**Background**

Science centres and university robotics groups want an eight-legged spider robot that looks finished on a plinth and can also be used to study gaits. Open kits show their wiring and drives, and sealed toys can't be programmed foot by foot. We are a small workshop that builds exhibition and teaching robots. We plan 30 a year, made to order.

**Goals**

- A smooth, satin black spider: domed body, head with eyes and fangs, eight like legs. No screw heads in view from above.
- Every foot can be placed fore and aft, in and out, and up and down, independently of the others.
- Walk at 30 mm/s or more with 100 g strapped to the back, for 12 minutes on a charge.
- Stay up when it rocks onto two feet for a moment.
- Keep 20 mm clear under body, head and swinging feet while walking, to pass over floor cables.
- Report ground contact at every foot, also with all eight down, and notice an obstacle ahead.
- Staff change the battery without tools. It is charged outside the robot.

**Constraints**

- Posed or walking, the robot stays within a 600 mm square.
- Thighs no thicker than 35 mm, so that the legs look right.
- Mass up to 1.4 kg without payload.
- Dry, level indoor floors, with some dust. Visitors will touch it: neither a child's finger (8 mm) nor an adult's (12 mm) may reach moving drive parts in any leg position.
- We own no injection moulding tools and will not have any made for this number. One fitter assembles each robot with hand tools.

**Design reasoning**

### What a foot has to carry

My mass budget is 1.1 kg, but a tally by link comes nearer 1.2 kg, so I size the legs for 1.3 kg with payload. Walking on alternate sets of four feet, each foot bears 1.3 × 9.81 / 4 = 3.2 N. When the robot rocks onto two, it is 6.4 N.

The torque depends on how far out the foot stands. In the wide display stance the foot is up to 143 mm outside the axis that lifts the leg. For walking I raise the body by 20 mm and draw the feet in, to 100 mm at the most.

### Three driven joints in each leg

Two joints would save eight motors, but a foot on two joints moves over a surface and can't be placed freely in three directions. So each leg has a hip swing, a hip lift and a knee, 24 drives in all. The ankle is fixed at 40°.

From the swing axis it is 62 mm to the lift axis, then 100 mm to the knee, 85 mm to the ankle and 44.5 mm to the centre of the sole. The first link rises at 25°, which gives the arched leg. The display stance is then about 540 mm wide.

The hips lie on an oval, about 35 mm apart along each side. A step of 22 mm to each side of the foot's middle needs up to 9° of swing, and the joint has 15° each way.

### A servo that fits the thigh

A common micro servo with a case 27 mm high doesn't fit. With 6.6 mm for horn, rod and screw head, and two 1.2 mm walls, the thigh would be 36 mm thick before any clearance. I take a slim metal-geared servo of 23.5 × 8 × 17 mm. The thigh is then about 31 mm thick. All 24 drives are this one type, with 0.52 N m at stall and 0.16 N m without a rest.

### Torque at the lift

Walking with payload asks up to 3.2 N × 0.100 m = 0.32 N m. A hidden tension spring between hip and thigh presses the leg down: 0.8 N/mm × 15 mm × 8.3 mm = 0.10 N m. That leaves 0.22 N m at the end of a step, before the leg's own weight takes off a little more. The bare servo holds 0.16.

Speed is plentiful, so I trade it for torque. A pinion of 20 teeth drives a toothed sector cut as part of a 32-tooth wheel. At 97 % efficiency this gives 0.25 N m lasting and 0.81 N m at stall, still at about 400°/s. A pushrod with the same reduction could just cover the lift's range: from stop to stop, 34° to each side of square asks a throw of 1.6 × sin 34° = 0.89 crank lengths, and a crank gives at most one. But the crank would then stand 63.5° off square, and one of 6 mm would load its rod with 0.52 / (0.006 × cos 63.5°) = 194 N at stall. The gears keep their ratio over the whole range, and use 109° of the servo's 180° from stop to stop.

On two feet, drawn in, the lift needs 6.4 × 0.100 − 0.10 = 0.54 N m, which is under stall. The swing uses the same gears, so there is one sector to make, 480 a year.

### Keeping the leg's weight off the servos

A foot 199 mm from the swing axis with 6.4 N on it makes a tilting moment of 1.27 N m. Hung on the servo, all of that would pass through its 4 mm shaft. Instead each leg turns on a 3 mm pin in two flanged ball bearings, 17.8 mm between centres. Each takes 1,270 / 17.8 = 71 N, and they bear 141 N at rest.

The bearings sit in two 2 mm aluminium plates, 16 mm apart, laser-cut and reamed. Turned standoffs with pilots line the plates up. The upper plate's fingers end in horns that stop the swing at 18°.

Between the swing and lift axes is a yoke milled from one piece of 6061 aluminium. It holds both lift bearings and the lift servo, and carries off the servo's heat of about 1.3 W. The nylon sleeve round it is only a cover.

### The knee

A servo in the knee itself would take 17 mm of case and 2.8 mm of horn out of the 21.6 mm inside the knob, which leaves no room for two bearings. So the servo sits in the thigh and drives the shin through a steel rod at 1:1. With a 6 mm crank, 50° off square at the ends of the range, the rod bears 0.52 / (0.006 × cos 50°) = 135 N at stall. It is spring-hard stainless strip, 1.5 mm thick.

### Shells for thirty robots

With no injection tools, the shells are printed in nylon powder, tumbled and painted. That allows ball joints, hollow limbs, screw posts and stops in one piece, with walls of 1 to 1.4 mm in limbs and body. Pivots are reamed after printing. Sleeves and thighs are split lengthwise and screwed from below, so their screws don't show from above. Eyes, plungers and knee bushes are turned. The rubber foot pad is pressed in a simple two-part mould.

### Feeling the floor

With all eight feet down, a foot carries only about 1.5 N. The sole rides on a plunger with 1.5 mm of travel. Its spring gives 0.26 N extended and 0.41 N pressed in, and the switch adds 0.3 N. Friction in a leaning foot may bring the total to 1.3 N, by estimate. The plunger then lands on a shoulder, which spares the switch. An infrared range sensor looks ahead through flat windows in the two large eyes.

### Power and leads

A two-cell pack of 7.4 V and 1.0 Ah lies behind a belly hatch with a thumb screw. All servos stalled would draw 24 A, so the power board has a 15 A fuse and the processor opens the servo rail above 12 A. The control board under the dome has 34 sockets: 24 servos, eight feet, the range sensor and the main switch.

Each leg's three leads are tied to the yoke and to a clip on the board's rim. The slack bow between takes up the swing, and no pull reaches a plug.

### Assembly and service

The plates are joined first, with the swing servos and power board. Each leg is built on the bench, slid between the plates into mesh and pinned from above. The sleeve's upper half then keeps the pin in. Control board, head, belly, dome and battery follow. To change a leg, the fitter takes out the battery, takes off dome and belly, cuts the tie at the clip, unplugs the leg, opens its sleeve and draws one pin.

### Check against the brief

- **Foot placing:** met, within the joints' ranges.
- **Payload:** met by calculation with the feet drawn in and sharing the load evenly, 0.22 N m against 0.25. Uneven sharing is to be tested.
- **Speed:** met by calculation. A foot pushes back 44 mm in 1.1 s, so 40 mm/s.
- **12 minutes:** to be tested. 7.4 Wh at 28 W is 16 minutes, or 12.7 on 80 % of the charge.
- **Two feet:** met by calculation while walking, 0.54 N m against 0.81, for half a second: the servo draws 0.67 A, and the processor backs it off above 0.5 A. A longer rock needs a longer delay. In the display stance it takes 6.4 × 0.143 − 0.11 = 0.81 N m, all that the joint has, so there it isn't met until the feet are drawn in, which is to be tested.
- **20 mm clear:** met by calculation. The fangs keep 23 mm, and a foot about 33 mm at mid swing. How far the servos give under load is to be tested.
- **Foot contact, obstacle sensing:** to be tested. The margin at the feet is small.
- **600 mm square:** met in the display stance and the gait, at about 540 mm. Two opposite legs stretched right out would span about 660 mm, so the software, not in the model yet, must keep every ankle and sole within 285 mm of the robot's middle, to the side and fore and aft. With 11 mm of shell round them, that is 2 × (285 + 11) = 592 mm.
- **35 mm thigh:** met, at 31 mm.
- **1.4 kg:** 1.1 to 1.2 kg by estimate, to be weighed.
- **No screws from above:** met. In part of each step the feet lean in by up to 40°, and the screw hole on the inner side of each tip can show past the shin. So a black rubber disc, pressed in, closes the hole over the screw's head.
- **Battery without tools:** met, by one thumb screw and a plug. The pack is charged outside.
- **Fingers:** not shown yet. Probes of 8 and 12 mm have to be tried in the model at every gap and leg position, and any way to a drive part closed. With a thigh 10° or more below level, the last sector teeth would come out on top, and a hood there would spoil the leg's line. Walking and rearing keep the thighs above level, so the lift's range ends with the thigh level, and its lower stop meets 3° further down, 7° short of that angle. This costs some reach downward: 20° more would take the foot 100 × sin 20° = 34 mm lower.
- **Dust:** the bearings are shielded, but the gears run open behind vents and slots. Their wear is to be tested.
- **Hand tools:** enough but for the lower plate's six clinch nuts, which take a press. The plate has to be bought with them in.

Other trade-offs:

- The wide display stance asks 3.2 × 0.143 − 0.11 = 0.35 N m of a lift with payload, which is over its lasting torque. The processor ends it after ten seconds. It is 0.31 N m even without payload, so on a plinth the robot needs a stand or all eight feet down.
- Neighbouring legs can touch if they swing toward each other by more than about 21° together, so the software must hold that limit too.
- There are no brakes, so the robot has to crouch before power is cut. The main switch, which is also the stop, and the 12 A cut-out can't wait for that, so it may drop 23 mm onto its fangs. Such a drop is to be tested, and the fangs need soft tips if they don't stand it.
- The lift servo's warming, about 30 K in one charge by estimate, is still to be tested.

design.py (build123d, millimetres) builds the pieces and their assembly, and ends with product, the parts list, where each made piece names the folder of its shop programs. Its other words: bodies: what moves as one, the first standing still; joins: how the copies of a body hold; joints: a tree, each at 0 in the pose drawn; stops: copies that meet at the end of a range; loops: pins that close a linkage; couples: gears, screws, belts and cables; followers: pushed along until they touch; springs: their two ends; cables: drawn only; order: each copy with the way it comes from, and how far; show: about six seconds of the product at work; yearly: how many are made in a year; spec: the ratings, loads, sizes and flows of such a product; drives: what moves each axis; tools: tool points with their payload; balances: it walks, flies, swims or balances; tolerances: datums, sizes and fits that matter, by piece. Part 1 of 3:

FILE: design.py
"""Eight-legged spider robot: 24 micro servos inside shells of sintered nylon. Forward is -y, its left is +x."""

import functools
import math

from build123d import *


# ---- Skeleton
HIP_Z = 60
HIPS = [(23, -46, 48), (44, -19, 71), (52, 16, 103), (42, 49, 131)]  # left side: x, y, heading from straight ahead at mid swing
SLOPE = 25  # the sleeves rise at this angle
SLEEVE, THIGH, SHIN, TIP = 62, 100, 85, 44.5  # swing axis, lift axis, knee, ankle, centre of the sole
ANKLE = 40
SWING = 15
LIFT_RANGE = (0, 62)  # thigh above level; well below it, the last sector teeth would come out on top
KNEE_RANGE = (20, 120)  # bend from straight
OVERRUN = 3  # the stop faces meet so many degrees past a range
GAP = 0.6  # between shells that move on each other
# The stride: heading, carriage and knee bend of each leg. A leg without a knee angle stands on the floor.
LIFTS = {"standing": 20, "tucked": 26, "raised": 45, "high": 62}
STRIDE = {"left 1": (46, "raised", 78), "left 2": (67, "tucked", None), "left 3": (108, "raised", 63), "left 4": (130, "standing", None),
          "right 1": (40, "standing", None), "right 2": (66, "high", 74), "right 3": (102, "standing", None), "right 4": (126, "raised", 83)}

# ---- Slim micro servo, 23.5 x 8 x 17 with tab holes 28 apart; its origin is on the shaft, in the top of the case
SERVO_X, SERVO_W, SERVO_H = (-18, 5.5), 8, 17
TAB_X, TAB_Z, TAB_HOLES = (-22.25, 9.75), (-5.5, -4.3), (-20.25, 7.75)
SHAFT_D, HORN_Z, HORN_HUB, HORN_END, CRANK = 4, (0.4, 2.8), 3.2, 2.4, 6
SPLINE_TEETH, SPLINE_DEPTH, SPLINE_TOP = 15, 0.2, 2.6
POCKET = 0.2  # play round a bought part in nylon
LEAD_Z = -14.5  # where the lead leaves the tail of the case
LEAD_D, WIRE_D, BATTERY_LEAD_D, BALANCE_LEAD_D = 1.6, 1.1, 2.2, 1.3

# ---- Swing and lift gears: a pinion on the servo drives a sector on the joint's pin; heights are from the top of the servo
MODULE, PRESSURE_ANGLE, BACKLASH = 0.8, 20, 0.03  # each wheel's teeth are thinned so much
PINION_TEETH, WHEEL_TEETH, SECTOR_TEETH = 20, 32, 10
CENTRE_PLAY = 0.15  # the centres are opened so far: 0.17 of backlash, and a servo may sit 0.2 too near without binding
GEAR_RATIO, GEAR_CENTRES = WHEEL_TEETH / PINION_TEETH, MODULE * (PINION_TEETH + WHEEL_TEETH) / 2 + CENTRE_PLAY
PINION_Z, SECTOR_Z, SECTOR_SHEET = (0.6, 3.6), (0.75, 3.45), 3  # the sheet is faced down round a collar
SECTOR_HUB, DRIVE_ARM, DRIVE_EYE, SECTOR_PLAY, SECTOR_LEAD = 4.5, 9, 3, 0.15, 0.1  # a pin in the sector's tail drives the link, in double shear

# ---- Pivots, the knee's rod and the lift spring
PIN_D, LEVER_PIN_D, SPRING_PIN_D = 3, 2.5, 2  # headed pins in the bearings, a knurled hinge pin in the knee, DIN 1472 grooved pins for the others
PIVOT_PIN_L, KNEE_PIN_L, LEVER_PIN_L, SPRING_PIN_L, ANCHOR_PIN_L = 23, 24, 8, 10, 12
PIVOT_HEAD, PIVOT_SLIP = (4.8, 1), 0.015  # the pivot pins slide into their bearings, and the shells keep them there
BEARING_D, BEARING_W, FLANGE_D, FLANGE_W, RING_D = 8, 3, 9.2, 0.6, (5.2, 5.6)  # MF83ZZ, 141 N at rest; 6.4 N on a foot put 71 N on a swing bearing, a stalled servo 95 N on a lift bearing
BALL_D, BALL_CIRCLE, COLLAR_D, END_PLAY = 1.2, 5.5, 4.4, 0.1  # collars bear on the inner rings only
PIN_SEAT, LEVER_PIN_SEAT, SPRING_PIN_SEAT = (d - 0.03 for d in (PIN_D, LEVER_PIN_D, SPRING_PIN_D))  # reamed for a press fit in nylon
BEARING_SEAT = BEARING_D - 0.01  # and in aluminium; a flange and the piece beside it keep every bearing and bush in its seat
PITCH, LEAD_IN, SEAT_LEAD = {2: 0.4, 3: 0.5}, 0.3, 0.2
SHOULDER_D, SHOULDER_L, SHOULDER_HEAD, RUNNING = 3, 2, (4.5, 1.8), 0.03  # the knee's rod runs on a shoulder screw in the horn
ROD_T, ROD_W, ROD_EYES = 1.5, 3.2, (2.8, 2.4)
ROD_Z = HORN_Z[1] + 0.1
SERVO_Y = 4  # top of the lift and knee servos, beside the leg's middle plane
LIFT_SERVO_DIP, LIFT_SECTOR_TURN = 5, 10  # the lift servo's shaft lies so many degrees under the sleeve's axis, the sector's tail so many over the thigh's
KNEE_SERVO_X, KNEE_MID = 44, 70  # at KNEE_MID the knee's crank and lever stand square to the thigh
KNEE_ROD = THIGH - KNEE_SERVO_X  # a parallelogram; at stall the rod bears 135 N, and 295 MPa in its joggle
KNEE_ROD_Y = -2.5
JOGGLE, JOGGLE_AT, JOGGLE_ANGLE, JOGGLE_R = SERVO_Y + ROD_Z + ROD_T / 2 + KNEE_ROD_Y, 11, 15, 4 * ROD_T
BUSH_D, BUSH_L, BUSH_FLANGE = 4.5, 3, (6.4, 0.6)
SPRING_ARM, SPRING_Y, SPRING_END = 8.5, -1.7, (52.5, -9.3)  # lift spring: its pin under the lift axis, and its pin in the thigh
ANCHOR_Y = 5  # the grooved end of the pin in the thigh
SPRING_D, SPRING_WIRE, SPRING_COILS, SPRING_FREE = 6, 0.8, 36, 38.5  # 0.11 N m on a standing leg: eight of them don't lift the robot from its crouch
HOOK = (SPRING_PIN_D + SPRING_WIRE) / 2  # from a pin's centre to the wire that lies round it
PILOT, CLEAR, SPOT = 1.6, 2.4, 4.6  # for 2 mm thread-forming screws: pilot, clearance, counterbore
BOSS_D, TUBE_D, SPIGOT_H, SEAT = 5, 7.4, 1.2, 3.6  # the bosses that draw two halves together; the screw's head lies SEAT under the seam

# ---- Sleeve and yoke
WALL, LIGHT_WALL = 1.2, 1  # the lighter one for the sleeves, which are covers, and for the closed tube of the shin
ROOT_R, ROOT_BACK = 14.8, -5.2  # the ball that closes the body's opening
SLEEVE_NECK, SLEEVE_MOUTH, RIM_R = (3.8, 14.3), (56, 17.4), 0.9
SLEEVE_SCREWS = [(13, -11, 0), (46.5, 12, 0)]
TOOTH_GAP = 1  # a groove in the sleeve's lip keeps so far from the lift sector's teeth
CHIN_T, CHIN_X, CHIN_Y, CHIN_SCALLOP = 2, 2.7, (-5.2, 9.2), 0.5  # a guard under the ball covers its slot and the teeth, and ends so far past the lift axis
VENT, VENTS = (15, 2), [(31, -3.6), (31, 0), (31, 3.6)]  # air comes in under the lift servo, and rises out of the mouth
YOKE_Y, YOKE_Z, FORK_Y, WEB_Y, WINDOW_PLAY = (-7.2, 3.8), (-9.2, 5.4), (-4.9, 1.5), -3.8, 0.15
TONGUE_Z, HUB_R, EAR_R, CHEEK_R, SWING_HUB_BACK = (-8.2, 4.4), 6, 2.4, 11.2, -3.5
NECK_END, BRIDGE_X, BRIDGE_TOP = 17.3, (51.3, 55.5), 1.5  # between the neck and the bridge to the second cheek, the yoke is a plate
HORN_R, HORN_TO = (11.2, 12.6), 102  # a curved bar keeps fingers out of the ball's slot from above, to so many degrees from straight back
SMALL_R, LARGE_R, DISC_D, DISC_Z = 1.6, 2.6, 36, (-6, 3)  # the inside corners that the mills leave, and the disc cutter that opens the fork
YOKE_LUGS, LUG_L, LUG_TOP, LUG_GRIP = (21, 45), 3, 9.3, 1.8  # the upper sleeve half is keyed on them
TIE_X, TIE_LAND = 14.1, 1.8  # a cable tie holds the leg's three leads to the yoke's neck
CLAMP_GAP = 0.3  # the sleeve's halves stay so far apart, and its screws draw them onto the yoke

# ---- Thigh, shin and tip: stations along the limb and the radius there
BALL_R, KNOB_R, HEAD_R, ANKLE_R, SOLE_R = 15, 12, 10.3, 10.3, 8
THIGH_SKIN = [(4.5, None), (13, 14.6), (32, 15.5), (50, 15.2), (70, 13.2), (82, 11.4), (90, 10.7), (96.4, None)]
SHIN_SKIN = [(4.6, None), (12, 9.7), (25, 11.2), (40, 12), (58, 11.3), (70, 9.9), (77, 9.3), (82.4, None)]
TIP_SKIN = [(4.5, 9.2), (10, 9.3), (19, 9.5), (32, 8.9), (42, 8.1), (46, 7.1)]  # its rim stays off the floor when the foot leans, so that the rubber sole bears alone
SEAM_DIP, SEAM_Z = 21, -3  # from this station the seam drops, so that a driver reaches the knee servo and the rod passes the front screws
SEAM_RISE = 73.5  # here it climbs over the neck, and leaves the knob and both knee stops in one piece
THIGH_SCREWS = [(x, side * y, z) for x, y, z in ((15, 9.5, 0), (70.5, 8.6, SEAM_Z)) for side in (1, -1)]  # a pair at each end closes the shell against twisting
BALL_SLOT, BALL_SKIRT, PINION_WAY = (-4.4, 8.2), -6.6, (9.3, 35)  # for the yoke's tongue and the lift gears; beside the tongue the ball closes further; width and angle where the pinion goes in
LUG_D, LUG_Y, LUG_IN, CAP_D, NEST = 7, 12, -8.1, 5, 0.3  # the lower half's lugs round the lift pin, the upper half's caps over its ends, and the play between the halves
HEAD_W, CHEEK_Y = 7, 7.9  # half widths of the shin's head and of its opening in the knob
STOP_STEP = 45  # a step so far above the shin's axis meets the knob's hood edge-on when the leg is straightened
SPIGOT_D, SPIGOT_END, SPIGOT_FLAT, TIP_SCREW_X = 14.6, 26, -4.8, 10.5
SWITCH_W, SWITCH_X, SWITCH_TRAVEL, BUTTON_D, BUTTON_END = 6, (16.5, 20), 2, 2.4, 23
FOOT_TRAVEL, PLUNGER_FLANGE, PLUNGER_D = 1.5, (9.6, 2), 7
PAD_D, PAD_X, STUB_D, BARB_D, BARB_X = 11.4, 43, 5, 6, (45, 48.5)  # the rubber sole, and the barb that it snaps over
FOOT_SPRING_D, FOOT_SPRING_WIRE, FOOT_SPRING_COILS, FOOT_SPRING_FREE = 5.6, 0.35, 10, 10  # light enough for the switch to close in a leaning foot, with all eight on the floor

# ---- Body
BODY_W, BODY_L, BODY_Y, DOME_H, DOME_FULLNESS = 119, 136, 8, 45, 2.1
BELLY_H, BELLY_FULLNESS, BODY_WALL = 33, 2.6, 1.4
NECK_Y, NECK_Z, NECK_BORE = -65, 58, 30
NECK_SKIN = [(-60, 19), (NECK_Y, 17.8), (-71, 19), (-79, 21.5), (-90, 22)]
NECK_FLARES = {"dome": [(-40, 32), (-48, 28.4), (-55, 22.5)], "belly": [(-42, 23.5), (-49, 22.6), (-55, 20.6)]}  # the neck runs out into the body's skin

# ---- Chassis, battery and boards
PLATE_T, PLATE_GAP = 2, 16
UPPER_Z, LOWER_Z = HIP_Z + PLATE_GAP / 2, HIP_Z - PLATE_GAP / 2 - PLATE_T  # undersides of the plates
FINGER_ROOT, FINGER_W = -13.5, 12
WAIST_W, WAIST_R, WAIST_X = 8, 3.5, (-7.5, -5.8)  # behind its bearing the upper finger is waisted, and the leads pass clear of it
STOP_R, STOP_PLAY, STOP_PIN_L = 10, 0.5, 12  # the upper finger ends in two horns, and the swing's drive pin stands up between them: the swing's stops
SWING_SERVOS = [(-13, -48), (9, -56), (-7.5, -13), (0, -41)]  # left side, in degrees: the shaft's bearing from straight behind its hip, and the case's turn from the leg's heading
SERVO_RIM, ACCESS_D = 7, 7  # plate round each swing servo's window, and the hole under its pinion's screw
STANDOFFS, STANDOFF_D, STANDOFF_THREAD, STANDOFF_TAP = [(28, 1), (-28, 1), (36, 26), (-36, 26)], 6, 3, 8.5
STANDOFF_PILOT, STANDOFF_PLAY = (4.5, 1.7), 0.02  # pilots in reamed holes bring the two bearings of each hip in line
BELLY_SCREWS, BELLY_SEAT = [(25, 24), (-25, 24), (25, -7), (-25, -7)], LOWER_Z - 4
CLINCH_HOLE = 4.2  # M3 self-clinching nuts
DOME_POSTS, POST_D, POST_TUBE_D = [(39.5, 1), (-39.5, 1), (18, 60), (-18, 60)], 7.2, 9.5
BRACKET_W, BRACKET_Y, BRACKET_SCREWS, HEAD_SCREWS, BRACKET_ARM, BRACKET_TOP = 11, (-95, -37), (-41, -49), (-77, -90), 6, 62
BATTERY, BATTERY_Y, BAY_Z = (35, 70, 14), 6, 34  # two-cell pack
FOAM = (34, 69, 3)  # covers the whole pack, and is squeezed to 2
WELL_X, WELL_Y, WELL_Z, WELL_SLOT = 25.3, (46.4, 62), (48.6, 65.4), (10, 55)  # walls keep the battery lead's slack from the gears; width and sill of its way to the power board
WELL_ROOF = (8, 55.5)  # the roof is open in the middle and at the back
HATCH, HATCH_Y, HATCH_SCREW, HATCH_TAB = (41, 90), 7, (0, -34), (20, 2.5)
XT30, XT30_AT, XT30_PITCH, XT30_GRIP = (10.2, 5.2), (0, 47.6), 5, (7, 13.4)  # the mated pair lies on edge behind the pack, and comes out with it; lengths of plug and socket
SHELF_Z, TIE, TIE_HOLES = 37.4, (2.5, 1), (39.5, 12, 3)  # it rests on a shelf of the hatch; a cable tie holds the socket's lead to the power board: y, pitch, hole
BALANCE_PLUG, BALANCE_AT, PULL_TAB = (9.8, 7.7, 4.1), (-3.5, 16, 29.2), (14, 25, 0.2)  # the pack's JST XH plug lies in the hatch
ROCKER_AT, ROCKER_CUT, ROCKER_BEZEL = (0, 71, 51.5), (8.8, 13.6), (10.5, 15)  # in the back, between the hind legs
ANTENNA_AT, ANTENNA = (64, 69), (22, 0.4, 8)
BOARD_T, BOARD_HOLE, SPACER_H, BOARD_POST_H = 1.6, 2.2, 2.5, 15  # on these spacers the power board's screws end inside the plate
POWER_X, POWER_Y, POWER_Z = 16, (-19, 43), LOWER_Z + PLATE_T + SPACER_H
POWER_SCREWS, WIRE_PADS = [(12, -14), (-12, -14), (12, 35.5), (-12, 35.5)], (33.9, 5.4, 1.75)  # the battery lead's pads: y, pitch, hole
CONTROL_W, CONTROL_Y, CONTROL_Z = 70, (-3, 17), UPPER_Z + PLATE_T + BOARD_POST_H  # a slot's shape, with the centres of its ends
BOARD_POSTS = [(0, -21), (18, 24.5), (-18, 24.5)]
BOARD_GAP = CONTROL_Z - POWER_Z - BOARD_T
# JST ACH sockets round the control board's rim, mouths outward; stations run along their backs from straight ahead
SOCKET_R, ACH_PITCH, ACH_L, ACH_H = 28.4, 1.2, 4.3, 1.4
SUR_SOCKET, SUR_PLUG = (2.7, 4.6, 1.75), (3.3, 3.4, 1.2)  # the range sensor's is a JST SUR, so that its plug fits no socket on the servo rail
SWING_SOCKETS, LEG_SOCKETS, SOCKET_STEP = (6.5, 53.6, 78.4, 103.2), (18.9, 37.2, 66, 90.8), 5.9  # each leg's foot socket lies between those of its lift and knee
CLIP_W, CLIP_X, CLIP_T, CLIP_PITCH, CLIP_PLAY = 14, 4.8, 1.5, 6, 0.1  # a clip on the rim leads each leg's three leads over a saddle to a post, where they are tied
CLIP_JAW, CLIP_HOOKS, CLIP_TIE_Z = (3.5, 1), (1.1, 2.6, 6), -3.3  # its jaw under the board; reach, width and pitch of its hooks on top
HEADER_Y, HEADER_ROWS, HEADER_PITCH, HEADER_SOCKET_H = -4, 10, 2.54, 8.5
RADIO, RADIO_Y, RADIO_SOCKET = (18, 19.2, 3.2), 21, (6, 6.6, 2)  # ESP32-WROOM-32U, and its U.FL socket

# ---- Head: height, half width, front, back, depth of the groove, depth of the cleft behind the jaws
HEAD_ROWS = [(13, 17.5, -130.5, -115, 5, 5), (15, 20, -132.5, -112.5, 6, 6), (20, 23, -135, -108, 7, 7), (28, 27.5, -137, -99, 7.5, 5), (36, 32.5, -139, -87, 7, 2), (45, 37.5, -140, -75, 5, 0), (54, 41, -139, -68, 4, 0),
             (62, 41.5, -135.5, -67.5, 3.5, 0), (69, 39, -130.5, -69.5, 3.5, 0), (75, 33, -124.5, -74, 3.5, 0), (79, 24.5, -118.5, -80, 2.5, 0), (81.4, 14, -111.5, -89, 0.5, 0), (82.3, 4, -103.5, -97.5, 0, 0)]  # its back keeps clear of the front sleeves
HEAD_ROOM = [(16, 18, -131, -114.5, 6, 6), (21, 21, -133, -110, 7, 7), (28, 25, -135, -102.5, 7.5, 5), (36, 30, -137, -90.5, 7, 2), (45, 35, -137.5, -78.5, 5), (54, 39, -136, -70.5, 4), (62, 39.5, -133, -69.5, 3.5), (69, 36.5, -127.5, -72, 3.5), (74, 31, -122, -76.5, 3.5),
             (77.5, 23, -116.5, -82, 2.5), (79.7, 12, -109, -91, 0.5)]
HEAD_TAPER = 0.2
HEAD_SEAM = 44  # the head opens under the eyes
SLIT, SLIT_TOP = (2.4, 6), (39, 23)  # width at the top and at the jaws' ends; height at the face and behind
FANG_AT, FANG_D, FANG_L = (10.2, -123.5), 10, 8.5
EYES = {"small": [(8.3, -123.2, 76, 2, 46), (24.3, -121.6, 74.8, 24, 46)], "large": [(12, -138.4, 55.5, 6, 13)]}  # x, y, z, turned outward, tipped up
EYE_SIZES = {"small": (10, 6.4, 2, 7), "large": (16, 13.8, 1.6, 14)}  # ring, lens, height of the lens, stem
EYE_RING_H, EYE_STEM_L = 1.2, 3
WINDOW_D, WINDOW_T = 10.6, 1  # the large eyes are hollow, and their crown is a plane-parallel window that doesn't bend the sensor's beam
SENSOR, SENSOR_AT, SENSOR_HOLES, SENSOR_HOLE_D = (29.5, 13.5, 13), (-120.5, 55.5), 37, 3.2  # Sharp GP2Y0A21 pattern
SENSOR_PLUG, SENSOR_POST, SENSOR_PILOT = (10.1, 6.3, 5.9), (7, 9.5), 2.3

MINUS = Mode.SUBTRACT


# ---- Plain shapes that the features are made of
def sin(angle):
    return math.sin(math.radians(angle))


def cos(angle):
    return math.cos(math.radians(angle))


def leg_of(radius, x):
    """The other leg of a right triangle: a ball's radius at x from its centre."""
    return math.sqrt(round(radius**2 - x**2, 9))


def across(width, middle=0):
    return middle - width / 2, middle + width / 2


def grown(span, by):
    return span[0] - by, span[1] + by


def tipped(points, angle):
    """Points (x, z) turned about y, +x going down."""
    return [(x * cos(angle) + z * sin(angle), z * cos(angle) - x * sin(angle)) for x, z in points]


def block(x, y, z):
    return Solid.make_box(x[1] - x[0], y[1] - y[0], z[1] - z[0], Plane((x[0], y[0], z[0])))


def round_x(d, x, y=0, z=0):
    return Solid.make_cylinder(d / 2, x[1] - x[0], Plane((x[0], y, z), x_dir=(0, 0, 1), z_dir=(1, 0, 0)))


def round_y(d, y, x=0, z=0):
    return Solid.make_cylinder(d / 2, y[1] - y[0], Plane((x, y[0], z), x_dir=(0, 0, 1), z_dir=(0, 1, 0)))


def round_z(d, z, x=0, y=0):
    return Solid.make_cylinder(d / 2, z[1] - z[0], Plane((x, y, z[0])))


def prism_y(points, y):
    return Solid.extrude(Face(Wire.make_polygon([(x, y[0], z) for x, z in points])), (0, y[1] - y[0], 0))


def prism_x(points, x):
    return Solid.extrude(Face(Wire.make_polygon([(x[0], y, z) for y, z in points])), (x[1] - x[0], 0, 0))


def outline(runs, point):
    """A face from runs of points: two make a line, three an arc, more a spline. Gaps between runs are closed by lines."""
    edges = []
    for run, following in zip(runs, [*runs[1:], runs[0]]):
        p = [Vector(point(*q)) for q in run]
        if len(p) > 1:
            edges.append(Edge.make_line(*p) if len(p) == 2 else Edge.make_three_point_arc(*p) if len(p) == 3 else Edge.make_spline(p))
        if (p[-1] - Vector(point(*following[0]))).length > 1e-6:
            edges.append(Edge.make_line(p[-1], point(*following[0])))
    return Face(Wire(edges))


def corners(*points):
    return [[p] for p in points]


def turned_x(*runs):
    """Revolved about x from runs of (x, radius)."""
    return Solid.revolve(outline(runs, lambda x, r: (x, 0, r)), 360, Axis.X)


def turned_z(*runs):
    """Revolved about z from runs of (radius, z)."""
    return Solid.revolve(outline(runs, lambda r, z: (0, r, z)), 360, Axis.Z)


def ball_run(centre, radius, start, end):
    """The arc of a ball's outline between two stations."""
    return [(x, leg_of(radius, x - centre)) for x in (start, (start + end) / 2, end)]


def limb(skin, length, first, last, inset=0):
    """A limb with a ball at each end, or the room in it."""
    start = ball_run(0, first - inset, inset - first, skin[0][0])
    end = ball_run(length, last - inset, skin[-1][0] + inset * 0.6, length + last - inset)
    return turned_x(start, [start[-1], *((x, r - inset) for x, r in skin[1:-1]), end[0]], end)


def funnel(d, depth, place, lead=0.3):
    """A hole that goes down from its mouth at place, with a lead-in."""
    return place * turned_z(*corners((0, 0.5), (d / 2 + lead, 0.5), (d / 2 + lead, 0), (d / 2, -lead), (d / 2, -depth), (0, -depth)))


def facing_y(side, x, y, z):
    """A place whose z points along +y or -y."""
    return Pos(x, y, z) * Rot(-90 * side, 0, 0)


DOWN = Rot(180, 0, 0)


# ---- Gears
def polar(radius, angle):
    return radius * cos(angle), radius * sin(angle)


def tip_radius(teeth):
    return MODULE * (teeth / 2 + 1)


def tooth_runs(teeth, middles):
    """Involute teeth of a wheel about z, each with its middle at one of these angles."""
    pitch = MODULE * teeth / 2
    root, base, tip = pitch - 1.25 * MODULE, pitch * cos(PRESSURE_ANGLE), tip_radius(teeth)

    def involute(r):
        return math.degrees(leg_of(r, base) / base - math.acos(base / r))

    def half(r):
        return 90 / teeth - math.degrees(BACKLASH / 2 / pitch) + involute(pitch) - involute(max(r, base))

    flank, runs = (base + 0.05, pitch, tip), []
    for middle in middles:
        runs += [[polar(root, middle - half(root))], [polar(r, middle - half(r)) for r in flank], [polar(r, middle + half(r)) for r in reversed(flank)], [polar(root, middle + half(root))]]
    return runs


def flat(runs, z=0):
    return outline(runs, lambda x, y: (x, y, z))


SECTOR_T, SECTOR_FAN = SECTOR_Z[1] - SECTOR_Z[0], 180 * SECTOR_TEETH / WHEEL_TEETH


def sector_outline(rim):
    """The fan lies toward -x, with this rim; the tail with the drive pin's eye toward +x."""
    root = tip_radius(WHEEL_TEETH) - 2.25 * MODULE
    lean = math.degrees(math.acos((SECTOR_HUB - DRIVE_EYE) / DRIVE_ARM))
    (hub_x, hub_y), (eye_x, eye_y), (fan_x, fan_y) = polar(SECTOR_HUB, lean), polar(DRIVE_EYE, lean), polar(root, 180 - SECTOR_FAN)
    return flat([[(DRIVE_ARM + eye_x, -eye_y), (DRIVE_ARM + DRIVE_EYE, 0), (DRIVE_ARM + eye_x, eye_y)], *corners((hub_x, hub_y), (fan_x, fan_y)), *rim, *corners((fan_x, -fan_y), (hub_x, -hub_y))])


def make_sector():
    """The collar faces the servo's case, and at the lift bears on the inner ring."""
    with BuildPart() as sector:
        extrude(sector_outline(tooth_runs(WHEEL_TEETH, [180 - SECTOR_FAN + 360 / WHEEL_TEETH * (k + 0.5) for k in range(SECTOR_TEETH)])), amount=SECTOR_T, dir=(0, 0, 1))
        add(round_z(COLLAR_D, (SECTOR_T, SECTOR_SHEET)))
        for x, d, z in ((0, PIN_D, SECTOR_SHEET), (DRIVE_ARM, LEVER_PIN_D, SECTOR_T)):
            add(funnel(d, z, Pos(x, 0, z), SECTOR_LEAD), mode=MINUS)
    return sector.part


# ---- Sleeve and yoke: x runs along them from the swing axis. The yoke carries the leg; the sleeve's two halves are clamped on it as a cover.
UPRIGHT = Rot(0, SLOPE, 0)  # the hip's level frame, seen from the sleeve


def draw_bosses(screws):
    """What a pair of halves keeps of its room for the screws, which are given by their points in the seam: tubes below it, bosses above."""
    return [s for x, y, z in screws for s in (round_z(TUBE_D, (-20, z), x, y), round_z(BOSS_D, (z, 20), x, y))]


def upper_screw_features(screws):
    for at in screws:
        add(Pos(at) * turned_z(*corners((0, 0), (BOSS_D / 2, 0), (BOSS_D / 2, 0.3 - SPIGOT_H), (BOSS_D / 2 - 0.3, -SPIGOT_H), (0, -SPIGOT_H))))
        add(Pos(at) * round_z(PILOT, (-SPIGOT_H, 5.5)), mode=MINUS)


def lower_screw_features(screws, gap=0):
    for at in screws:
        add([Pos(at) * round_z(d, z) for d, z in ((BOSS_D + GAP, (-SPIGOT_H - gap, 1)), (CLEAR, (-SEAT, 0)), (SPOT, (-20, -SEAT)))], mode=MINUS)


HUB_H = PLATE_GAP / 2 - FLANGE_W  # the swing bearings' inner faces lie so far above and below the hip
PIVOT_TOP = HUB_H + BEARING_W  # here the swing pin's head lies on the upper one
SWING_SERVO_Z = PLATE_GAP / 2 + PLATE_T + TAB_Z[1]  # the swing servo hangs shaft down, its tabs on the upper plate
LIFT_SERVO_X, LIFT_SERVO_Z = SLEEVE - GEAR_CENTRES * cos(LIFT_SERVO_DIP), -GEAR_CENTRES * sin(LIFT_SERVO_DIP)
PLATE_Y = SERVO_Y + TAB_Z[1], YOKE_Y[1]  # the lift servo's tabs lie on this plate
CHIN_R = BALL_R + GAP, BALL_R + GAP + CHIN_T


def tooth_way():
    """What the lift sector's teeth sweep, with their gap."""
    tip, (near, far) = tip_radius(WHEEL_TEETH), (SERVO_Y + z for z in SECTOR_Z)
    corner = [(tip + TOOTH_GAP * cos(angle), far + TOOTH_GAP * sin(angle)) for angle in (0, 45, 90)]
    return facing_y(1, SLEEVE, 0, 0) * turned_z(*corners((0, near), (tip + TOOTH_GAP, near)), corner, [(0, far + TOOTH_GAP)])


@functools.cache
def sleeve_shell():
    neck_x, (mouth_x, mouth_r) = SLEEVE_NECK[0], SLEEVE_MOUTH
    lip_r = leg_of(BALL_R + GAP, SLEEVE - mouth_x + 1)
    root, inner = ball_run(0, ROOT_R, -ROOT_R, neck_x), ball_run(0, ROOT_R - LIGHT_WALL, LIGHT_WALL - ROOT_R, neck_x)
    rim = [(mouth_x - RIM_R, mouth_r), (mouth_x - RIM_R * (1 - sin(45)), mouth_r - RIM_R * (1 - sin(45))), (mouth_x, mouth_r - RIM_R)]
    pad_y = grown(PLATE_Y, WINDOW_PLAY + WALL)
    with BuildPart() as room:
        add(turned_x(inner, *corners((mouth_x - 4, mouth_r - LIGHT_WALL - 0.2), (mouth_x - 2.2, lip_r), (mouth_x - 1, lip_r), (mouth_x + 1, lip_r + 2.4), (mouth_x + 1, 0))))
        add(draw_bosses(SLEEVE_SCREWS), mode=MINUS)
        add(UPRIGHT * round_z(PIVOT_HEAD[0], (PIVOT_TOP + PIVOT_HEAD[1] + NEST, 25)), mode=MINUS)  # keeps the swing pin down
        for x, length in zip(YOKE_LUGS, (2, LUG_L + 2 * (WINDOW_PLAY + WALL))):
            add(block(across(length, x), pad_y, (LUG_TOP - LUG_GRIP, 20)), mode=MINUS)
            add(block(across(2, x), (pad_y[0], PLATE_Y[1]), (-20, YOKE_Z[0])), mode=MINUS)
    with BuildPart() as shell:
        add(turned_x(root, rim, [(mouth_x, 0)]))
        add(room.part, mode=MINUS)
        add(UPRIGHT * block((-20, ROOT_BACK), (-20, 20), (-20, 20)), mode=MINUS)
        add(UPRIGHT * block((-20, -0.8), (-20, -WAIST_W / 2), (2, 20)), mode=MINUS)  # ways for the leads, for the upper plate's finger, and for the lower one's
        add(UPRIGHT * block((-20, -2.8), across(23), (4.5, PIVOT_TOP + 0.4)), mode=MINUS)
        add(UPRIGHT * block((-20, -2.8), across(19), (-PIVOT_TOP - 0.4, -HUB_H)), mode=MINUS)
    return shell.part


def make_upper_sleeve():
    (right, left), mouth = grown(PLATE_Y, WINDOW_PLAY), LUG_TOP - LUG_GRIP
    socket = [(right, LUG_TOP), (right, mouth + LEAD_IN), (right - LEAD_IN, mouth), (left + LEAD_IN, mouth), (left, mouth + LEAD_IN), (left, LUG_TOP)]
    servo_top, fence = LIFT_SERVO_Z + SERVO_W / 2, PLATE_Y[0] - LEAD_D - WIRE_D - 0.7
    guide = [(right - LEAD_IN, 16), (right - LEAD_IN, TONGUE_Z[1]), (fence, TONGUE_Z[1]), (fence, servo_top + NEST), (fence - WALL, servo_top + NEST), (fence - WALL, mouth), (right - WALL, 16)]
    with BuildPart() as half:
        add(sleeve_shell())
        split(bisect_by=Plane.XY, keep=Keep.TOP)
        upper_screw_features(SLEEVE_SCREWS)
        add(prism_x(guide, across(LUG_L, YOKE_LUGS[1])))  # keeps the leads against the yoke, away from the ball's edges
        add([*(prism_x(socket, across(LUG_L + 2 * WINDOW_PLAY, x)) for x in YOKE_LUGS), tooth_way()], mode=MINUS)
    return half.part


def make_lower_sleeve():
    (inner, outer), start, end = CHIN_R, SLEEVE_MOUTH[0] - 1.5, SLEEVE + CHIN_X
    chin = turned_x(ball_run(SLEEVE, inner, start, end), [(end, leg_of(inner + GAP, CHIN_X))], ball_run(SLEEVE, outer, end - CHIN_T, start))  # its end is a ramp that pushes skin away
    with BuildPart() as half:
        add(sleeve_shell())
        split(bisect_by=Plane.XY.offset(-CLAMP_GAP), keep=Keep.BOTTOM)
        lower_screw_features(SLEEVE_SCREWS, CLAMP_GAP)
        add(chin & block((0, 100), CHIN_Y, (-20, 0)))
        add([tooth_way(), round_z(SPRING_D + 2, (-20, 0), SLEEVE + CHIN_SCALLOP + SPRING_D / 2 + 1, SPRING_Y)], mode=MINUS)  # the scallop clears the lift spring
        with BuildSketch(Plane.XY.offset(YOKE_Z[0])):
            with Locations(*VENTS):
                SlotOverall(*VENT)
        extrude(amount=-10, mode=MINUS)
    return half.part


YOKE_HUB_H = HUB_H - 0.4
SWING_SLOT = grown((SWING_SERVO_Z - SECTOR_Z[1], SWING_SERVO_Z - SECTOR_Z[1] + SECTOR_SHEET), SECTOR_PLAY)
SWING_SLOT_END = DRIVE_ARM + DRIVE_EYE + NEST - 0.3  # the centre of its round end
OPENING_X, OPENING_Z = tuple(LIFT_SERVO_X + x for x in grown(SERVO_X, WINDOW_PLAY)), across(SERVO_W + 2 * WINDOW_PLAY, LIFT_SERVO_Z)
OPENING_CORNERS = [(x, z) for x in grown(OPENING_X, -1.1) for z in grown(OPENING_Z, -1.1)]  # relieved for the case's square corners


def round_corners(sketch, radius, *near):
    for x, y in near:
        fillet(sketch.vertices().sort_by_distance((x, y, 0))[0], radius)


def from_lift_axis(radius, angle):
    """In the yoke's side view, so many degrees up from straight back."""
    return SLEEVE - radius * cos(angle), radius * sin(angle)


def yoke_side():
    """The outline in (x, z): the swing's hub, two chords round the servo with the sleeve's lugs, the horn, the bearing's eye and the spring's ear."""
    (bottom, top), (under, over), (rear, front) = YOKE_Z, TONGUE_Z, (across(LUG_L, x) for x in YOKE_LUGS)
    hub_top, hub_foot = (YOKE_HUB_H * cos(SLOPE) - TIE_LAND) / sin(SLOPE), (-bottom - YOKE_HUB_H * cos(SLOPE)) / sin(SLOPE)
    hub = tipped([(hub_top, YOKE_HUB_H), (SWING_HUB_BACK, YOKE_HUB_H), (SWING_HUB_BACK, -YOKE_HUB_H), (hub_foot, -YOKE_HUB_H)], SLOPE)
    neck, notch, heel, ear = (rear[0], TIE_LAND), (front[1], over - 0.3), (SLEEVE - HORN_R[1], under), (SLEEVE - 2 * EAR_R, under)
    with BuildSketch(mode=Mode.PRIVATE) as side:
        with Locations((SLEEVE, 0)):
            Circle(HORN_R[1])
        Polygon((SLEEVE, 0), from_lift_axis(30, HORN_TO), (0, 30), (0, 0), align=None, mode=Mode.INTERSECT)
        Polygon((SLEEVE, 0), (SLEEVE, notch[1]), notch, (front[1], LUG_TOP), (front[0], LUG_TOP), (front[0], top), (rear[1], top), (rear[1], LUG_TOP), (rear[0], LUG_TOP), neck, *hub,
                (OPENING_X[1], bottom), heel, ear, (SLEEVE - EAR_R * sin(30), -SPRING_ARM - EAR_R * cos(30)), (SLEEVE + EAR_R, -SPRING_ARM), (SLEEVE + EAR_R, 0), align=None)
        for z, r in ((0, HUB_R), (-SPRING_ARM, EAR_R)):
            with Locations((SLEEVE, z)):
                Circle(r)
        SlotArc(Edge.make_three_point_arc(*(from_lift_axis((HUB_R + HORN_R[0]) / 2, angle) for angle in (45, 80, 120))), HORN_R[0] - HUB_R, mode=MINUS)
        round_corners(side, SMALL_R, notch, (SLEEVE - leg_of(HORN_R[1], notch[1]), notch[1]), (front[0], top), (rear[1], top))
        round_corners(side, LARGE_R, neck, hub[0], heel, ear, (SLEEVE + EAR_R, -leg_of(HUB_R, EAR_R)))
    return side.sketch


def second_cheek():
    """In (x, z), with its bridge: all of it lies inside the thigh's ball, and the leads pass over the bridge."""
    with BuildSketch(mode=Mode.PRIVATE) as cheek:
        add(yoke_side())
        with Locations((SLEEVE, 0)):
            Circle(CHEEK_R, mode=Mode.INTERSECT)
        with Locations((BRIDGE_X[0], BRIDGE_TOP)):
            Rectangle(30, 30, align=(Align.MIN, Align.MAX), mode=Mode.INTERSECT)
        with Locations((SLEEVE, 0)):
            Circle(HUB_R)
        round_corners(cheek, LARGE_R, (SLEEVE - leg_of(HUB_R, BRIDGE_TOP), BRIDGE_TOP))
    return cheek.sketch


def yoke_window():
    with BuildSketch(mode=Mode.PRIVATE) as window:
        with Locations((sum(OPENING_X) / 2, LIFT_SERVO_Z)):
            Rectangle(OPENING_X[1] - OPENING_X[0], OPENING_Z[1] - OPENING_Z[0])
        with Locations(*OPENING_CORNERS):
            Circle(SMALL_R)
    return window.sketch


def make_hip_yoke():
    """One piece of aluminium from the swing's hub to the fork with the lift bearings. The lift servo goes in from -y, top first, and is bedded in heat paste: the yoke is its heat sink."""
    side, disc_x, slot_z = Plane.XZ.offset(-YOKE_Y[1]), BRIDGE_X[1] + DISC_D / 2, sum(SWING_SLOT) / 2
    with BuildPart() as yoke:
        extrude(side * yoke_side(), amount=YOKE_Y[1] - WEB_Y, dir=(0, -1, 0))
        add(block((NECK_END, 100), (-20, PLATE_Y[0]), (-20, 20)), mode=MINUS)
        extrude(side * second_cheek(), amount=YOKE_Y[1] - YOKE_Y[0], dir=(0, -1, 0))
        extrude(side * yoke_window(), amount=20, dir=(0, -1, 0), mode=MINUS)
        add([round_y(DISC_D, FORK_Y, disc_x, DISC_Z[0]), round_y(DISC_D, (FORK_Y[0], PLATE_Y[0]), disc_x, DISC_Z[1]), block((BRIDGE_X[1], 100), (FORK_Y[0], PLATE_Y[0]), DISC_Z)], mode=MINUS)
        add(UPRIGHT * round_z(COLLAR_D, across(2 * (HUB_H - END_PLAY))))
        add([UPRIGHT * block((-10, SWING_SLOT_END), (-10, 10), SWING_SLOT), UPRIGHT * round_y(SWING_SLOT[1] - SWING_SLOT[0], (-10, 10), SWING_SLOT_END, slot_z)], mode=MINUS)  # for the swing's sector
        for x, d, z in ((0, PIN_D, HUB_H - END_PLAY), (DRIVE_ARM, LEVER_PIN_D, YOKE_HUB_H)):
            add(UPRIGHT * funnel(d, 2 * HUB_H, Pos(x, 0, z), SEAT_LEAD), mode=MINUS)
        for face, y in zip((-1, 1), YOKE_Y):
            add(funnel(BEARING_SEAT, YOKE_Y[1] - YOKE_Y[0], facing_y(face, SLEEVE, y, 0), SEAT_LEAD), mode=MINUS)
        add(funnel(SPRING_PIN_D, 20, facing_y(-1, SLEEVE, YOKE_Y[0], -SPRING_ARM), SEAT_LEAD), mode=MINUS)
        add([round_y(2, PLATE_Y, LIFT_SERVO_X + x, LIFT_SERVO_Z) for x in TAB_HOLES], mode=MINUS)
    return yoke.part


# ---- Thigh: x runs from the lift axis to the knee. The lower half, with the whole knob, carries all its pins; the upper half is screwed on as a stressed cover.
KNEE = Pos(THIGH, 0, 0)
KEEL_X, KEEL_Y = (14, THIGH_SCREWS[2][0] + 1), (3.5, 5.5)
CHEEK_X = THIGH_SCREWS[2][0]  # the knob's solid cheeks reach back to the front screws, and carry the rod's thrust past the seam's corner
DRIVE_PIN = polar(DRIVE_ARM, LIFT_SECTOR_TURN)
SECTOR_SLOT = grown((SERVO_Y + SECTOR_Z[0], SERVO_Y + SECTOR_Z[1]), SECTOR_PLAY)
DRIVE_PIN_Y = across(LEVER_PIN_L, sum(SECTOR_SLOT) / 2 + 0.2)
CLEVIS_X = DRIVE_PIN[0] + DRIVE_EYE + 0.5, THIGH_SCREWS[0][0]  # the wall that joins the clevis's cheeks in front of the sector's tail
KNEE_POST_Y = -SERVO_Y - TAB_Z[0], 7  # from the servo's tabs


def knee_posts(z):
    """The two posts to which the knee servo is screwed."""
    rear, front = (KNEE_SERVO_X + x for x in grown(SERVO_X, POCKET))
    return [block(x, KNEE_POST_Y, z) for x in ((rear - 4.4, rear), (front, front + 5.4))]


@functools.cache
def thigh_shell():
    lowest, highest = LIFT_RANGE[0] - SLOPE - OVERRUN, LIFT_RANGE[1] - SLOPE + OVERRUN
    straight, folded = KNEE_RANGE[0] - OVERRUN, KNEE_RANGE[1] + OVERRUN
    neck_r = leg_of(HEAD_R, SHIN_SKIN[0][0]) + 0.2
    with BuildPart() as room:
        add(limb(THIGH_SKIN, THIGH, BALL_R, KNOB_R, WALL))
        add(draw_bosses(THIGH_SCREWS), mode=MINUS)
        add(knee_posts((-20, SEAM_Z)), mode=MINUS)
        add(block(KEEL_X, KEEL_Y, (-20, -SERVO_W / 2 - 2 * POCKET)), mode=MINUS)  # the keel braces the posts against the rod's thrust
        add(block(across(6, SPRING_END[0]), (-20, FORK_Y[0] - 0.3), (-20, -5.5)), mode=MINUS)  # rib for the spring's pin
        for y, reach in (((-20, LUG_IN), LUG_D / 2), ((SECTOR_SLOT[1], 20), CLEVIS_X[1])):  # cheeks under the lift pin; the longer one takes the sector's drive pin
            add(block((-LUG_D / 2, reach), y, (-20, 0)), mode=MINUS)
            add(round_y(LUG_D, y), mode=MINUS)
        add(block(CLEVIS_X, (DRIVE_PIN_Y[0], 20), (-20, 0)), mode=MINUS)
        for y in ((-20, -CHEEK_Y), (CHEEK_Y, 20)):
            add(block((CHEEK_X, THIGH + 20), y, (-20, 20)), mode=MINUS)
    with BuildPart() as shell:
        add(limb(THIGH_SKIN, THIGH, BALL_R, KNOB_R))
        add(room.part, mode=MINUS)
        # the slot for the yoke's tongue; its ends are the lift's stops
        for y, under in ((BALL_SLOT, BALL_SKIRT), (grown(PLATE_Y, GAP), TONGUE_Z[0])):
            slot = prism_y([*tipped([(0, TONGUE_Z[1]), (-22, TONGUE_Z[1])], highest), (-25, 0), *tipped([(-22, under), (0, under)], lowest)], y)
            add(slot - round_y(3 * LUG_D, (SECTOR_SLOT[1], 20)), mode=MINUS)
        # the opening for the shin; the hood's edge and the scoop are the knee's stops
        opening = prism_y([*tipped([(20, 0)], straight - STOP_STEP), (16, -16), *tipped([(18, -neck_r), (0, -neck_r)], folded), (0, 0)], (-CHEEK_Y, CHEEK_Y))
        add(KNEE * (opening & round_y(2 * KNOB_R + 1.6, (-20, 20))), mode=MINUS)
        scoop = [(x, r + 0.2) for x, r in SHIN_SKIN[1:5]]
        add(KNEE * Rot(0, folded, 0) * turned_x(ball_run(0, KNOB_R + 0.3, KNOB_R + 0.3, 7.8), scoop, [(scoop[-1][0], 0)]), mode=MINUS)
    return shell.part


def below_thigh_seam(play):
    """The lower half's share: with the knob and the lugs, without the caps."""
    (right, left), rise = grown((-LUG_Y, LUG_Y), play), SEAM_RISE - play
    with BuildPart(mode=Mode.PRIVATE) as share:
        add(prism_y([(-30, -30), (130, -30), (130, 20), (rise + 20 - SEAM_Z, 20), (rise, SEAM_Z), (SEAM_DIP, SEAM_Z), (SEAM_DIP - 2, 0), (-30, 0)], (-30, 30)))
        add(round_y(LUG_D + 2 * play, (right, left)))
        add([round_y(CAP_D + 2 * (NEST - play), y) for y in ((-30, right), (left, 30))], mode=MINUS)
    return share.part


def make_upper_thigh():
    with BuildPart() as half:
        add(thigh_shell())
        add(below_thigh_seam(NEST), mode=MINUS)
        upper_screw_features(THIGH_SCREWS)
    return half.part


def make_lower_thigh():
    with BuildPart() as half:
        add(thigh_shell())
        add(below_thigh_seam(0), mode=Mode.INTERSECT)
        add(knee_posts((SEAM_Z, SERVO_W / 2)))
        (x, z), outer = DRIVE_PIN, (SECTOR_SLOT[1], DRIVE_PIN_Y[1])
        add(prism_y([(HUB_R + 0.4, -1), (HUB_R + 0.4, z + DRIVE_EYE - 1), (HUB_R + 1.4, z + DRIVE_EYE), (x + 1, z + DRIVE_EYE), (CLEVIS_X[1], 0), (CLEVIS_X[1], -5), (CLEVIS_X[0], -5), (x, -2)], (DRIVE_PIN_Y[0], SECTOR_SLOT[0])))
        add([round_y(2 * DRIVE_EYE, outer, x, z), block(across(2 * DRIVE_EYE, x), outer, (0, z))])
        add(round_y(COLLAR_D, (LUG_IN, YOKE_Y[0] - FLANGE_W - END_PLAY)))
        lower_screw_features(THIGH_SCREWS)
        reach = 90 + math.degrees(math.asin(CHIN_X / leg_of(CHIN_R[0], CHIN_Y[1]))) + SLOPE - LIFT_RANGE[0] + OVERRUN
        sweep = turned_x(*(ball_run(0, r, side * r, -side * r) for r, side in ((CHIN_R[0] - GAP + 0.1, 1), (CHIN_R[1] + GAP, -1))))
        add(sweep & prism_y([(0, 0), (0, -30), polar(40, reach - 180)], grown(CHIN_Y, GAP)), mode=MINUS)  # slit for the sleeve's guard, with the leg low
        for y, end in (((0, PINION_WAY[0]), PINION_WAY[1]), ((SERVO_Y, SECTOR_SLOT[1]), LIFT_SECTOR_TURN + SECTOR_FAN + 2)):  # ways for the pinion, and for the sector's lowest teeth
            add(prism_y([polar(r, 180 + angle) for r, angle in ((LUG_D, 0), (20, 0), (20, end), (LUG_D, end))], y), mode=MINUS)
        add(block((15, 60), (0, SPRING_Y + SPRING_D / 2 + 0.7), (-12.6, -SERVO_W / 2)), mode=MINUS)  # way for the lift spring
        for x in TAB_HOLES:
            add(round_y(PILOT, (KNEE_POST_Y[0], KNEE_POST_Y[1] + 0.5), KNEE_SERVO_X + x), mode=MINUS)
        add(round_y(PIN_D, (-LUG_Y, LUG_Y)), mode=MINUS)
        add(round_y(PIVOT_HEAD[0] + 2 * POCKET, (-LUG_Y, LUG_Y - PIVOT_PIN_L)), mode=MINUS)
        add(round_y(PIN_SEAT, (-20, 20), THIGH), mode=MINUS)  # the knee pin's black ends lie flush in the knob, and have no plugs
        add(round_y(LEVER_PIN_SEAT, DRIVE_PIN_Y, *DRIVE_PIN), mode=MINUS)
        add(round_y(SPRING_PIN_SEAT, (-20, KNEE_POST_Y[1]), *SPRING_END), mode=MINUS)  # right through, so that the pin can be driven out
        add([round_y(SPRING_PIN_D + GAP, (KNEE_POST_Y[1], 20), *SPRING_END), round_y(LEVER_PIN_D + 2, (DRIVE_PIN_Y[1], LUG_Y), *DRIVE_PIN)], mode=MINUS)  # room for a punch
    return half.part


# ---- Shin: x runs from the knee to the ankle. Its spigot carries the foot switch and the tip.
FOOT = Pos(SHIN, 0, 0) * Rot(0, ANKLE, 0)
KNEE_LEVER = tipped([(0, CRANK)], -KNEE_MID)[0]
WIRE_SLOT = (1.5, 3.8)


def keyed_spigot(play, x):
    """The screw draws the flats together; the play is on the round."""
    return round_x(SPIGOT_D + 2 * play, x) - block(grown(x, 1), (-10, 10), (-10, SPIGOT_FLAT))

def make_shin():
    shoulder = TIP_SKIN[0][0]
    with BuildPart() as room:
        add(limb(SHIN_SKIN, SHIN, HEAD_R, ANKLE_R, LIGHT_WALL))
        add(block((-20, KNOB_R + 2.4), (-20, 20), (-20, 20)), mode=MINUS)
        add(FOOT * block((shoulder - 1.5, 20), (-20, 20), (-20, 20)), mode=MINUS)
    with BuildPart() as shin:
        add(limb(SHIN_SKIN, SHIN, HEAD_R, ANKLE_R))
        add(FOOT * block((shoulder, 20), (-20, 20), (-20, 20)), mode=MINUS)
        add(FOOT * keyed_spigot(0, (shoulder, SPIGOT_END)))
        add(FOOT * turned_x(*corners((SPIGOT_END - 0.6, SPIGOT_D / 2 + 0.1), (SPIGOT_END + 0.1, SPIGOT_D / 2 + 0.1), (SPIGOT_END + 0.1, SPIGOT_D / 2 - 0.6))), mode=MINUS)
        add(room.part, mode=MINUS)
        hug = turned_x(ball_run(0, KNOB_R + GAP, -KNOB_R - GAP, KNOB_R + GAP))
        add(hug - block((-20, 20), (-HEAD_W, HEAD_W), (-20, 20)), mode=MINUS)
        add(prism_y([(0, 0), *tipped([(20, 0)], -STOP_STEP), (0, 20)], (-20, 20)) - turned_x(ball_run(0, HEAD_R, -HEAD_R, HEAD_R)), mode=MINUS)
        # clevis for the knee rod, and the way for the switch wires over the pin
        slot, eye = across(ROD_T + 0.6, KNEE_ROD_Y), ROD_EYES[1] + 0.3
        fan = [*tipped([(0, eye - 0.1), (-16, eye - 0.1)], OVERRUN - KNEE_RANGE[0]), (-12, -14), *tipped([(-18, 0.1 - eye), (0, 0.1 - eye)], -KNEE_RANGE[1] - OVERRUN)]
        add(prism_y([(KNEE_LEVER[0] + x, KNEE_LEVER[1] + z) for x, z in fan], slot), mode=MINUS)
        add(round_y(2 * eye, slot, *KNEE_LEVER), mode=MINUS)
        add(prism_y([(17, 1), (17, 5.2), (-5, 5.2), (-13, 2), (-13, -12), (1, -12), (1, 0)], WIRE_SLOT), mode=MINUS)
        for side in (-1, 1):
            add(funnel(BUSH_D, HEAD_W, facing_y(side, 0, side * HEAD_W, 0)), mode=MINUS)
        add(round_y(LEVER_PIN_SEAT, (-HEAD_W, WIRE_SLOT[0] + 0.5), *KNEE_LEVER), mode=MINUS)
        add(FOOT * round_x(4.4, (0, SWITCH_X[0]), 0, 2.4), mode=MINUS)
        add(FOOT * block(SWITCH_X, across(SWITCH_W + 2 * POCKET), across(SWITCH_W + 2 * POCKET)), mode=MINUS)
        add(FOOT * block((SWITCH_X[1], SPIGOT_END), across(SWITCH_W + 0.8), across(SWITCH_W + 0.8)), mode=MINUS)
        add(FOOT * round_z(PILOT, (-10, 1), TIP_SCREW_X), mode=MINUS)
    return shin.part


PLUNGER_X = SPIGOT_END + FOOT_TRAVEL  # the back of the plunger's flange
TIP_SEAT = -6.2
TIP_PLUG = SPOT + 0.05, (1.7, 2.8)  # a rubber disc, as squeezed into the hole over the screw's head: diameter, and heights from the seat
BARB = [(STUB_D / 2, PAD_X), (STUB_D / 2, BARB_X[0]), (BARB_D / 2, BARB_X[0]), (BARB_D / 2, BARB_X[1] - 2), (STUB_D / 2 - 0.5, BARB_X[1]), (0, BARB_X[1])]


def make_tip():
    start, end = TIP_SKIN[0][0], TIP_SKIN[-1][0]
    stop, guide, skirt = PLUNGER_X + PLUNGER_FLANGE[1], PLUNGER_D / 2 + 0.2, PAD_D / 2 + 0.4
    with BuildPart() as tip:
        add(turned_x([(start, 0)], TIP_SKIN, *corners((end, skirt), (PAD_X - FOOT_TRAVEL - 0.6, skirt), (PAD_X - FOOT_TRAVEL - 0.6, guide), (stop + 0.3, guide), (stop, guide + 0.3), (stop, PLUNGER_FLANGE[0] / 2 + 0.4), (start + 1, PLUNGER_FLANGE[0] / 2 + 0.4), (start + 1, 0))))
        add(keyed_spigot(0.3, (start - 1, SPIGOT_END + 0.4)), mode=MINUS)
        add(round_z(CLEAR, (-10, 0), TIP_SCREW_X), mode=MINUS)
        add(round_z(SPOT, (-12, TIP_SEAT), TIP_SCREW_X), mode=MINUS)
    return tip.part


def plunger_profile():
    """(radius, z) from the stem that meets the switch to the barb that takes the pad; z is the tip's x."""
    flange, guide, stop = PLUNGER_FLANGE[0] / 2, PLUNGER_D / 2, PLUNGER_X + PLUNGER_FLANGE[1]
    return [(0, BUTTON_END), (1.9, BUTTON_END), (2.2, BUTTON_END + 0.3), (2.2, PLUNGER_X), (flange, PLUNGER_X), (flange, stop), (guide, stop), (guide, PAD_X - 0.3), (guide - 0.3, PAD_X), *BARB]


def make_plunger():
    with BuildPart() as plunger:
        with BuildSketch(Plane.XZ):
            Polygon(*plunger_profile(), align=None)
        revolve(axis=Axis.Z)
    return plunger.part


def make_foot_pad():
    edge = PAD_D / 2 - 0.1
    with BuildPart() as pad:
        with BuildSketch(Plane.XZ):
            with BuildLine():
                rim = Polyline((0, TIP + SOLE_R), *reversed(BARB), (PAD_D / 2, PAD_X), (edge, TIP + leg_of(SOLE_R, edge)))
                ThreePointArc(rim @ 1, (edge / 2, TIP + leg_of(SOLE_R, edge / 2)), rim @ 0)
            make_face()
        revolve(axis=Axis.Z)
    return pad.part


def bush_profile():
    bore, seat, (flange_d, flange_t) = PIN_D / 2 + 0.035, BUSH_D / 2 + 0.025, BUSH_FLANGE
    return [(bore, -BUSH_L), (seat - 0.2, -BUSH_L), (seat, 0.3 - BUSH_L), (seat, 0), (flange_d / 2, 0), (flange_d / 2, flange_t), (bore, flange_t)]


def make_knee_bush():
    with BuildPart() as bush:
        with BuildSketch(Plane.XZ):
            Polygon(*bush_profile(), align=None)
        revolve(axis=Axis.Z)
    return bush.part


ROD_HOLES = (SHOULDER_D, LEVER_PIN_D + RUNNING)


def rod_blank(length):
    with BuildSketch(mode=Mode.PRIVATE) as blank:
        Rectangle(length, ROD_W, align=(Align.MIN, Align.CENTER))
        for x, r in zip((0, length), ROD_EYES):
            with Locations((x, 0)):
                Circle(r)
        fillet(blank.vertices().filter_by(lambda v: 0 < v.X < length and abs(abs(v.Y) - ROD_W / 2) < 0.01), 2)
    return blank.sketch


JOGGLE_RUN = JOGGLE / math.tan(math.radians(JOGGLE_ANGLE))


def make_knee_rod():
    """Joggled from the horn to the middle of the knee."""
    lead = ROD_T * math.tan(math.radians(JOGGLE_ANGLE / 2))
    under = [(-5, 0), (JOGGLE_AT, 0), (JOGGLE_AT + JOGGLE_RUN, -JOGGLE), (KNEE_ROD + 5, -JOGGLE)]
    with BuildPart() as rod:
        with BuildSketch(Plane.XZ) as side:
            Polygon(*under, *((x + lead, z + ROD_T) for x, z in reversed(under)), align=None)
            for k, radius in enumerate((JOGGLE_R, JOGGLE_R + ROD_T, JOGGLE_R + ROD_T, JOGGLE_R)):
                x, z = under[1 + k // 2]
                fillet(side.vertices().sort_by_distance((x + lead * (k % 2), z + ROD_T * (k % 2), 0))[0], radius)
        extrude(amount=5, both=True)
        extrude(rod_blank(KNEE_ROD), amount=10, both=True, mode=Mode.INTERSECT)
        for x, z, d in zip((0, KNEE_ROD), (ROD_T, ROD_T - JOGGLE), ROD_HOLES):
            add(funnel(d, ROD_T, Pos(x, 0, z), LEAD_IN), mode=MINUS)
    return rod.part


def coil(outside, wire, length):
    with BuildPart() as spring:
        with BuildSketch():
            Circle(outside / 2)
            Circle(outside / 2 - wire, mode=MINUS)
        extrude(amount=length)
    return spring.part


def spring_pin_at(lift):
    """The yoke's spring pin, seen from the thigh."""
    return tipped([(0, -SPRING_ARM)], lift - SLOPE)[0]


def lift_spring_length(carriage):
    return round(math.dist(spring_pin_at(LIFTS[carriage]), SPRING_END) + 2 * HOOK, 2)


def make_lift_spring(carriage):
    """The tension spring, at the length that it has with the leg carried so."""
    length = lift_spring_length(carriage)
    with BuildPart() as spring:
        add(coil(SPRING_D, SPRING_WIRE, length))
        add([round_y(SPRING_PIN_D, across(2 * SPRING_D), 0, z) for z in (HOOK, length - HOOK)], mode=MINUS)  # a hook round each pin
        add(block((0, SPRING_D), across(2 * SPRING_D), across(SPRING_PIN_D, length - HOOK)), mode=MINUS)  # the outer one is open, and is drawn over its pin
    return spring.part


def make_foot_spring():
    return coil(FOOT_SPRING_D, FOOT_SPRING_WIRE, PLUNGER_X - SWITCH_X[1])


# ---- Body and head, built in place
def hip_place(side, number, heading=None):
    """x points along the leg, level; side is 1 on the left and -1 on the right."""
    x, y, mid = HIPS[number]
    return Pos(side * x, y, HIP_Z) * Rot(0, 0, side * (mid if heading is None else heading) - 90)


def hip_places():
    """All eight, once round the body."""
    return [hip_place(1, k) for k in range(4)] + [hip_place(-1, k) for k in reversed(range(4))]


def in_plan(place, x, y):
    p = (place * Pos(x, y, 0)).position
    return p.X, p.Y


def egg(height, fullness, inset=0):
    """The dome (height above 0) or the belly, from the seam at the hips."""
    half_w, half_l, rise = BODY_W / 2 - inset, BODY_L / 2 - inset, math.copysign(abs(height) - inset, height)
    sections = []
    for k in range(12):
        turn = 87.5 * k / 11
        size = (cos(turn) ** fullness + sin(turn) ** fullness) ** (-1 / fullness)
        ring = [Vector(half_w * size * cos(turn) * sin(t), BODY_Y - half_l * size * cos(turn) * cos(t), HIP_Z + rise * size * sin(turn)) for t in range(5, 365, 20)]
        sections.append(Wire([Edge.make_spline(ring, periodic=True, parameters=list(range(len(ring) + 1)))]))
    return Solid.make_loft(sections)


def neck(y, flare):
    """The waist between body and head, from y[0] to y[1]."""
    skin = NECK_FLARES[flare] + NECK_SKIN
    waist = Pos(0, 0, NECK_Z) * Rot(0, 0, 90) * Rot(180, 0, 0) * turned_x([(skin[0][0], 0)], skin, [(skin[-1][0], 0)])
    return waist & block((-40, 40), y, (0, 100))


def sleeve_openings():
    """What each sleeve sweeps, with its gap."""
    # wider than the sleeves, so that they can swing
    (neck_x, neck_r), (mouth_x, mouth_r) = SLEEVE_NECK, SLEEVE_MOUTH
    sections = []
    for x in (-12, 2, 30):
        r = max(ROOT_R, neck_r + (mouth_r - neck_r) * (x - neck_x) / (mouth_x - neck_x)) + GAP
        shift = max(x * cos(SLOPE) * math.tan(math.radians(SWING + OVERRUN)), 0) + 0.9
        with BuildSketch(mode=Mode.PRIVATE) as section:
            SlotCenterToCenter(2 * shift, 2 * r)
        sections.append(Plane.YZ.offset(x) * section.sketch.face().outer_wire())
    swept = Solid.make_loft(sections, ruled=True)
    return [place * Rot(0, -SLOPE, 0) * swept for place in hip_places()]


INSERT_D, INSERT_L, M3_CLEAR, M3_SPOT = 4, 4, 3.4, 6.4  # M3 heat-set inserts and cap screws
POST_SPIGOT, POST_SEAT, POST_PLAY, M3_WIDE = 2, 6, 0.7, 3.6
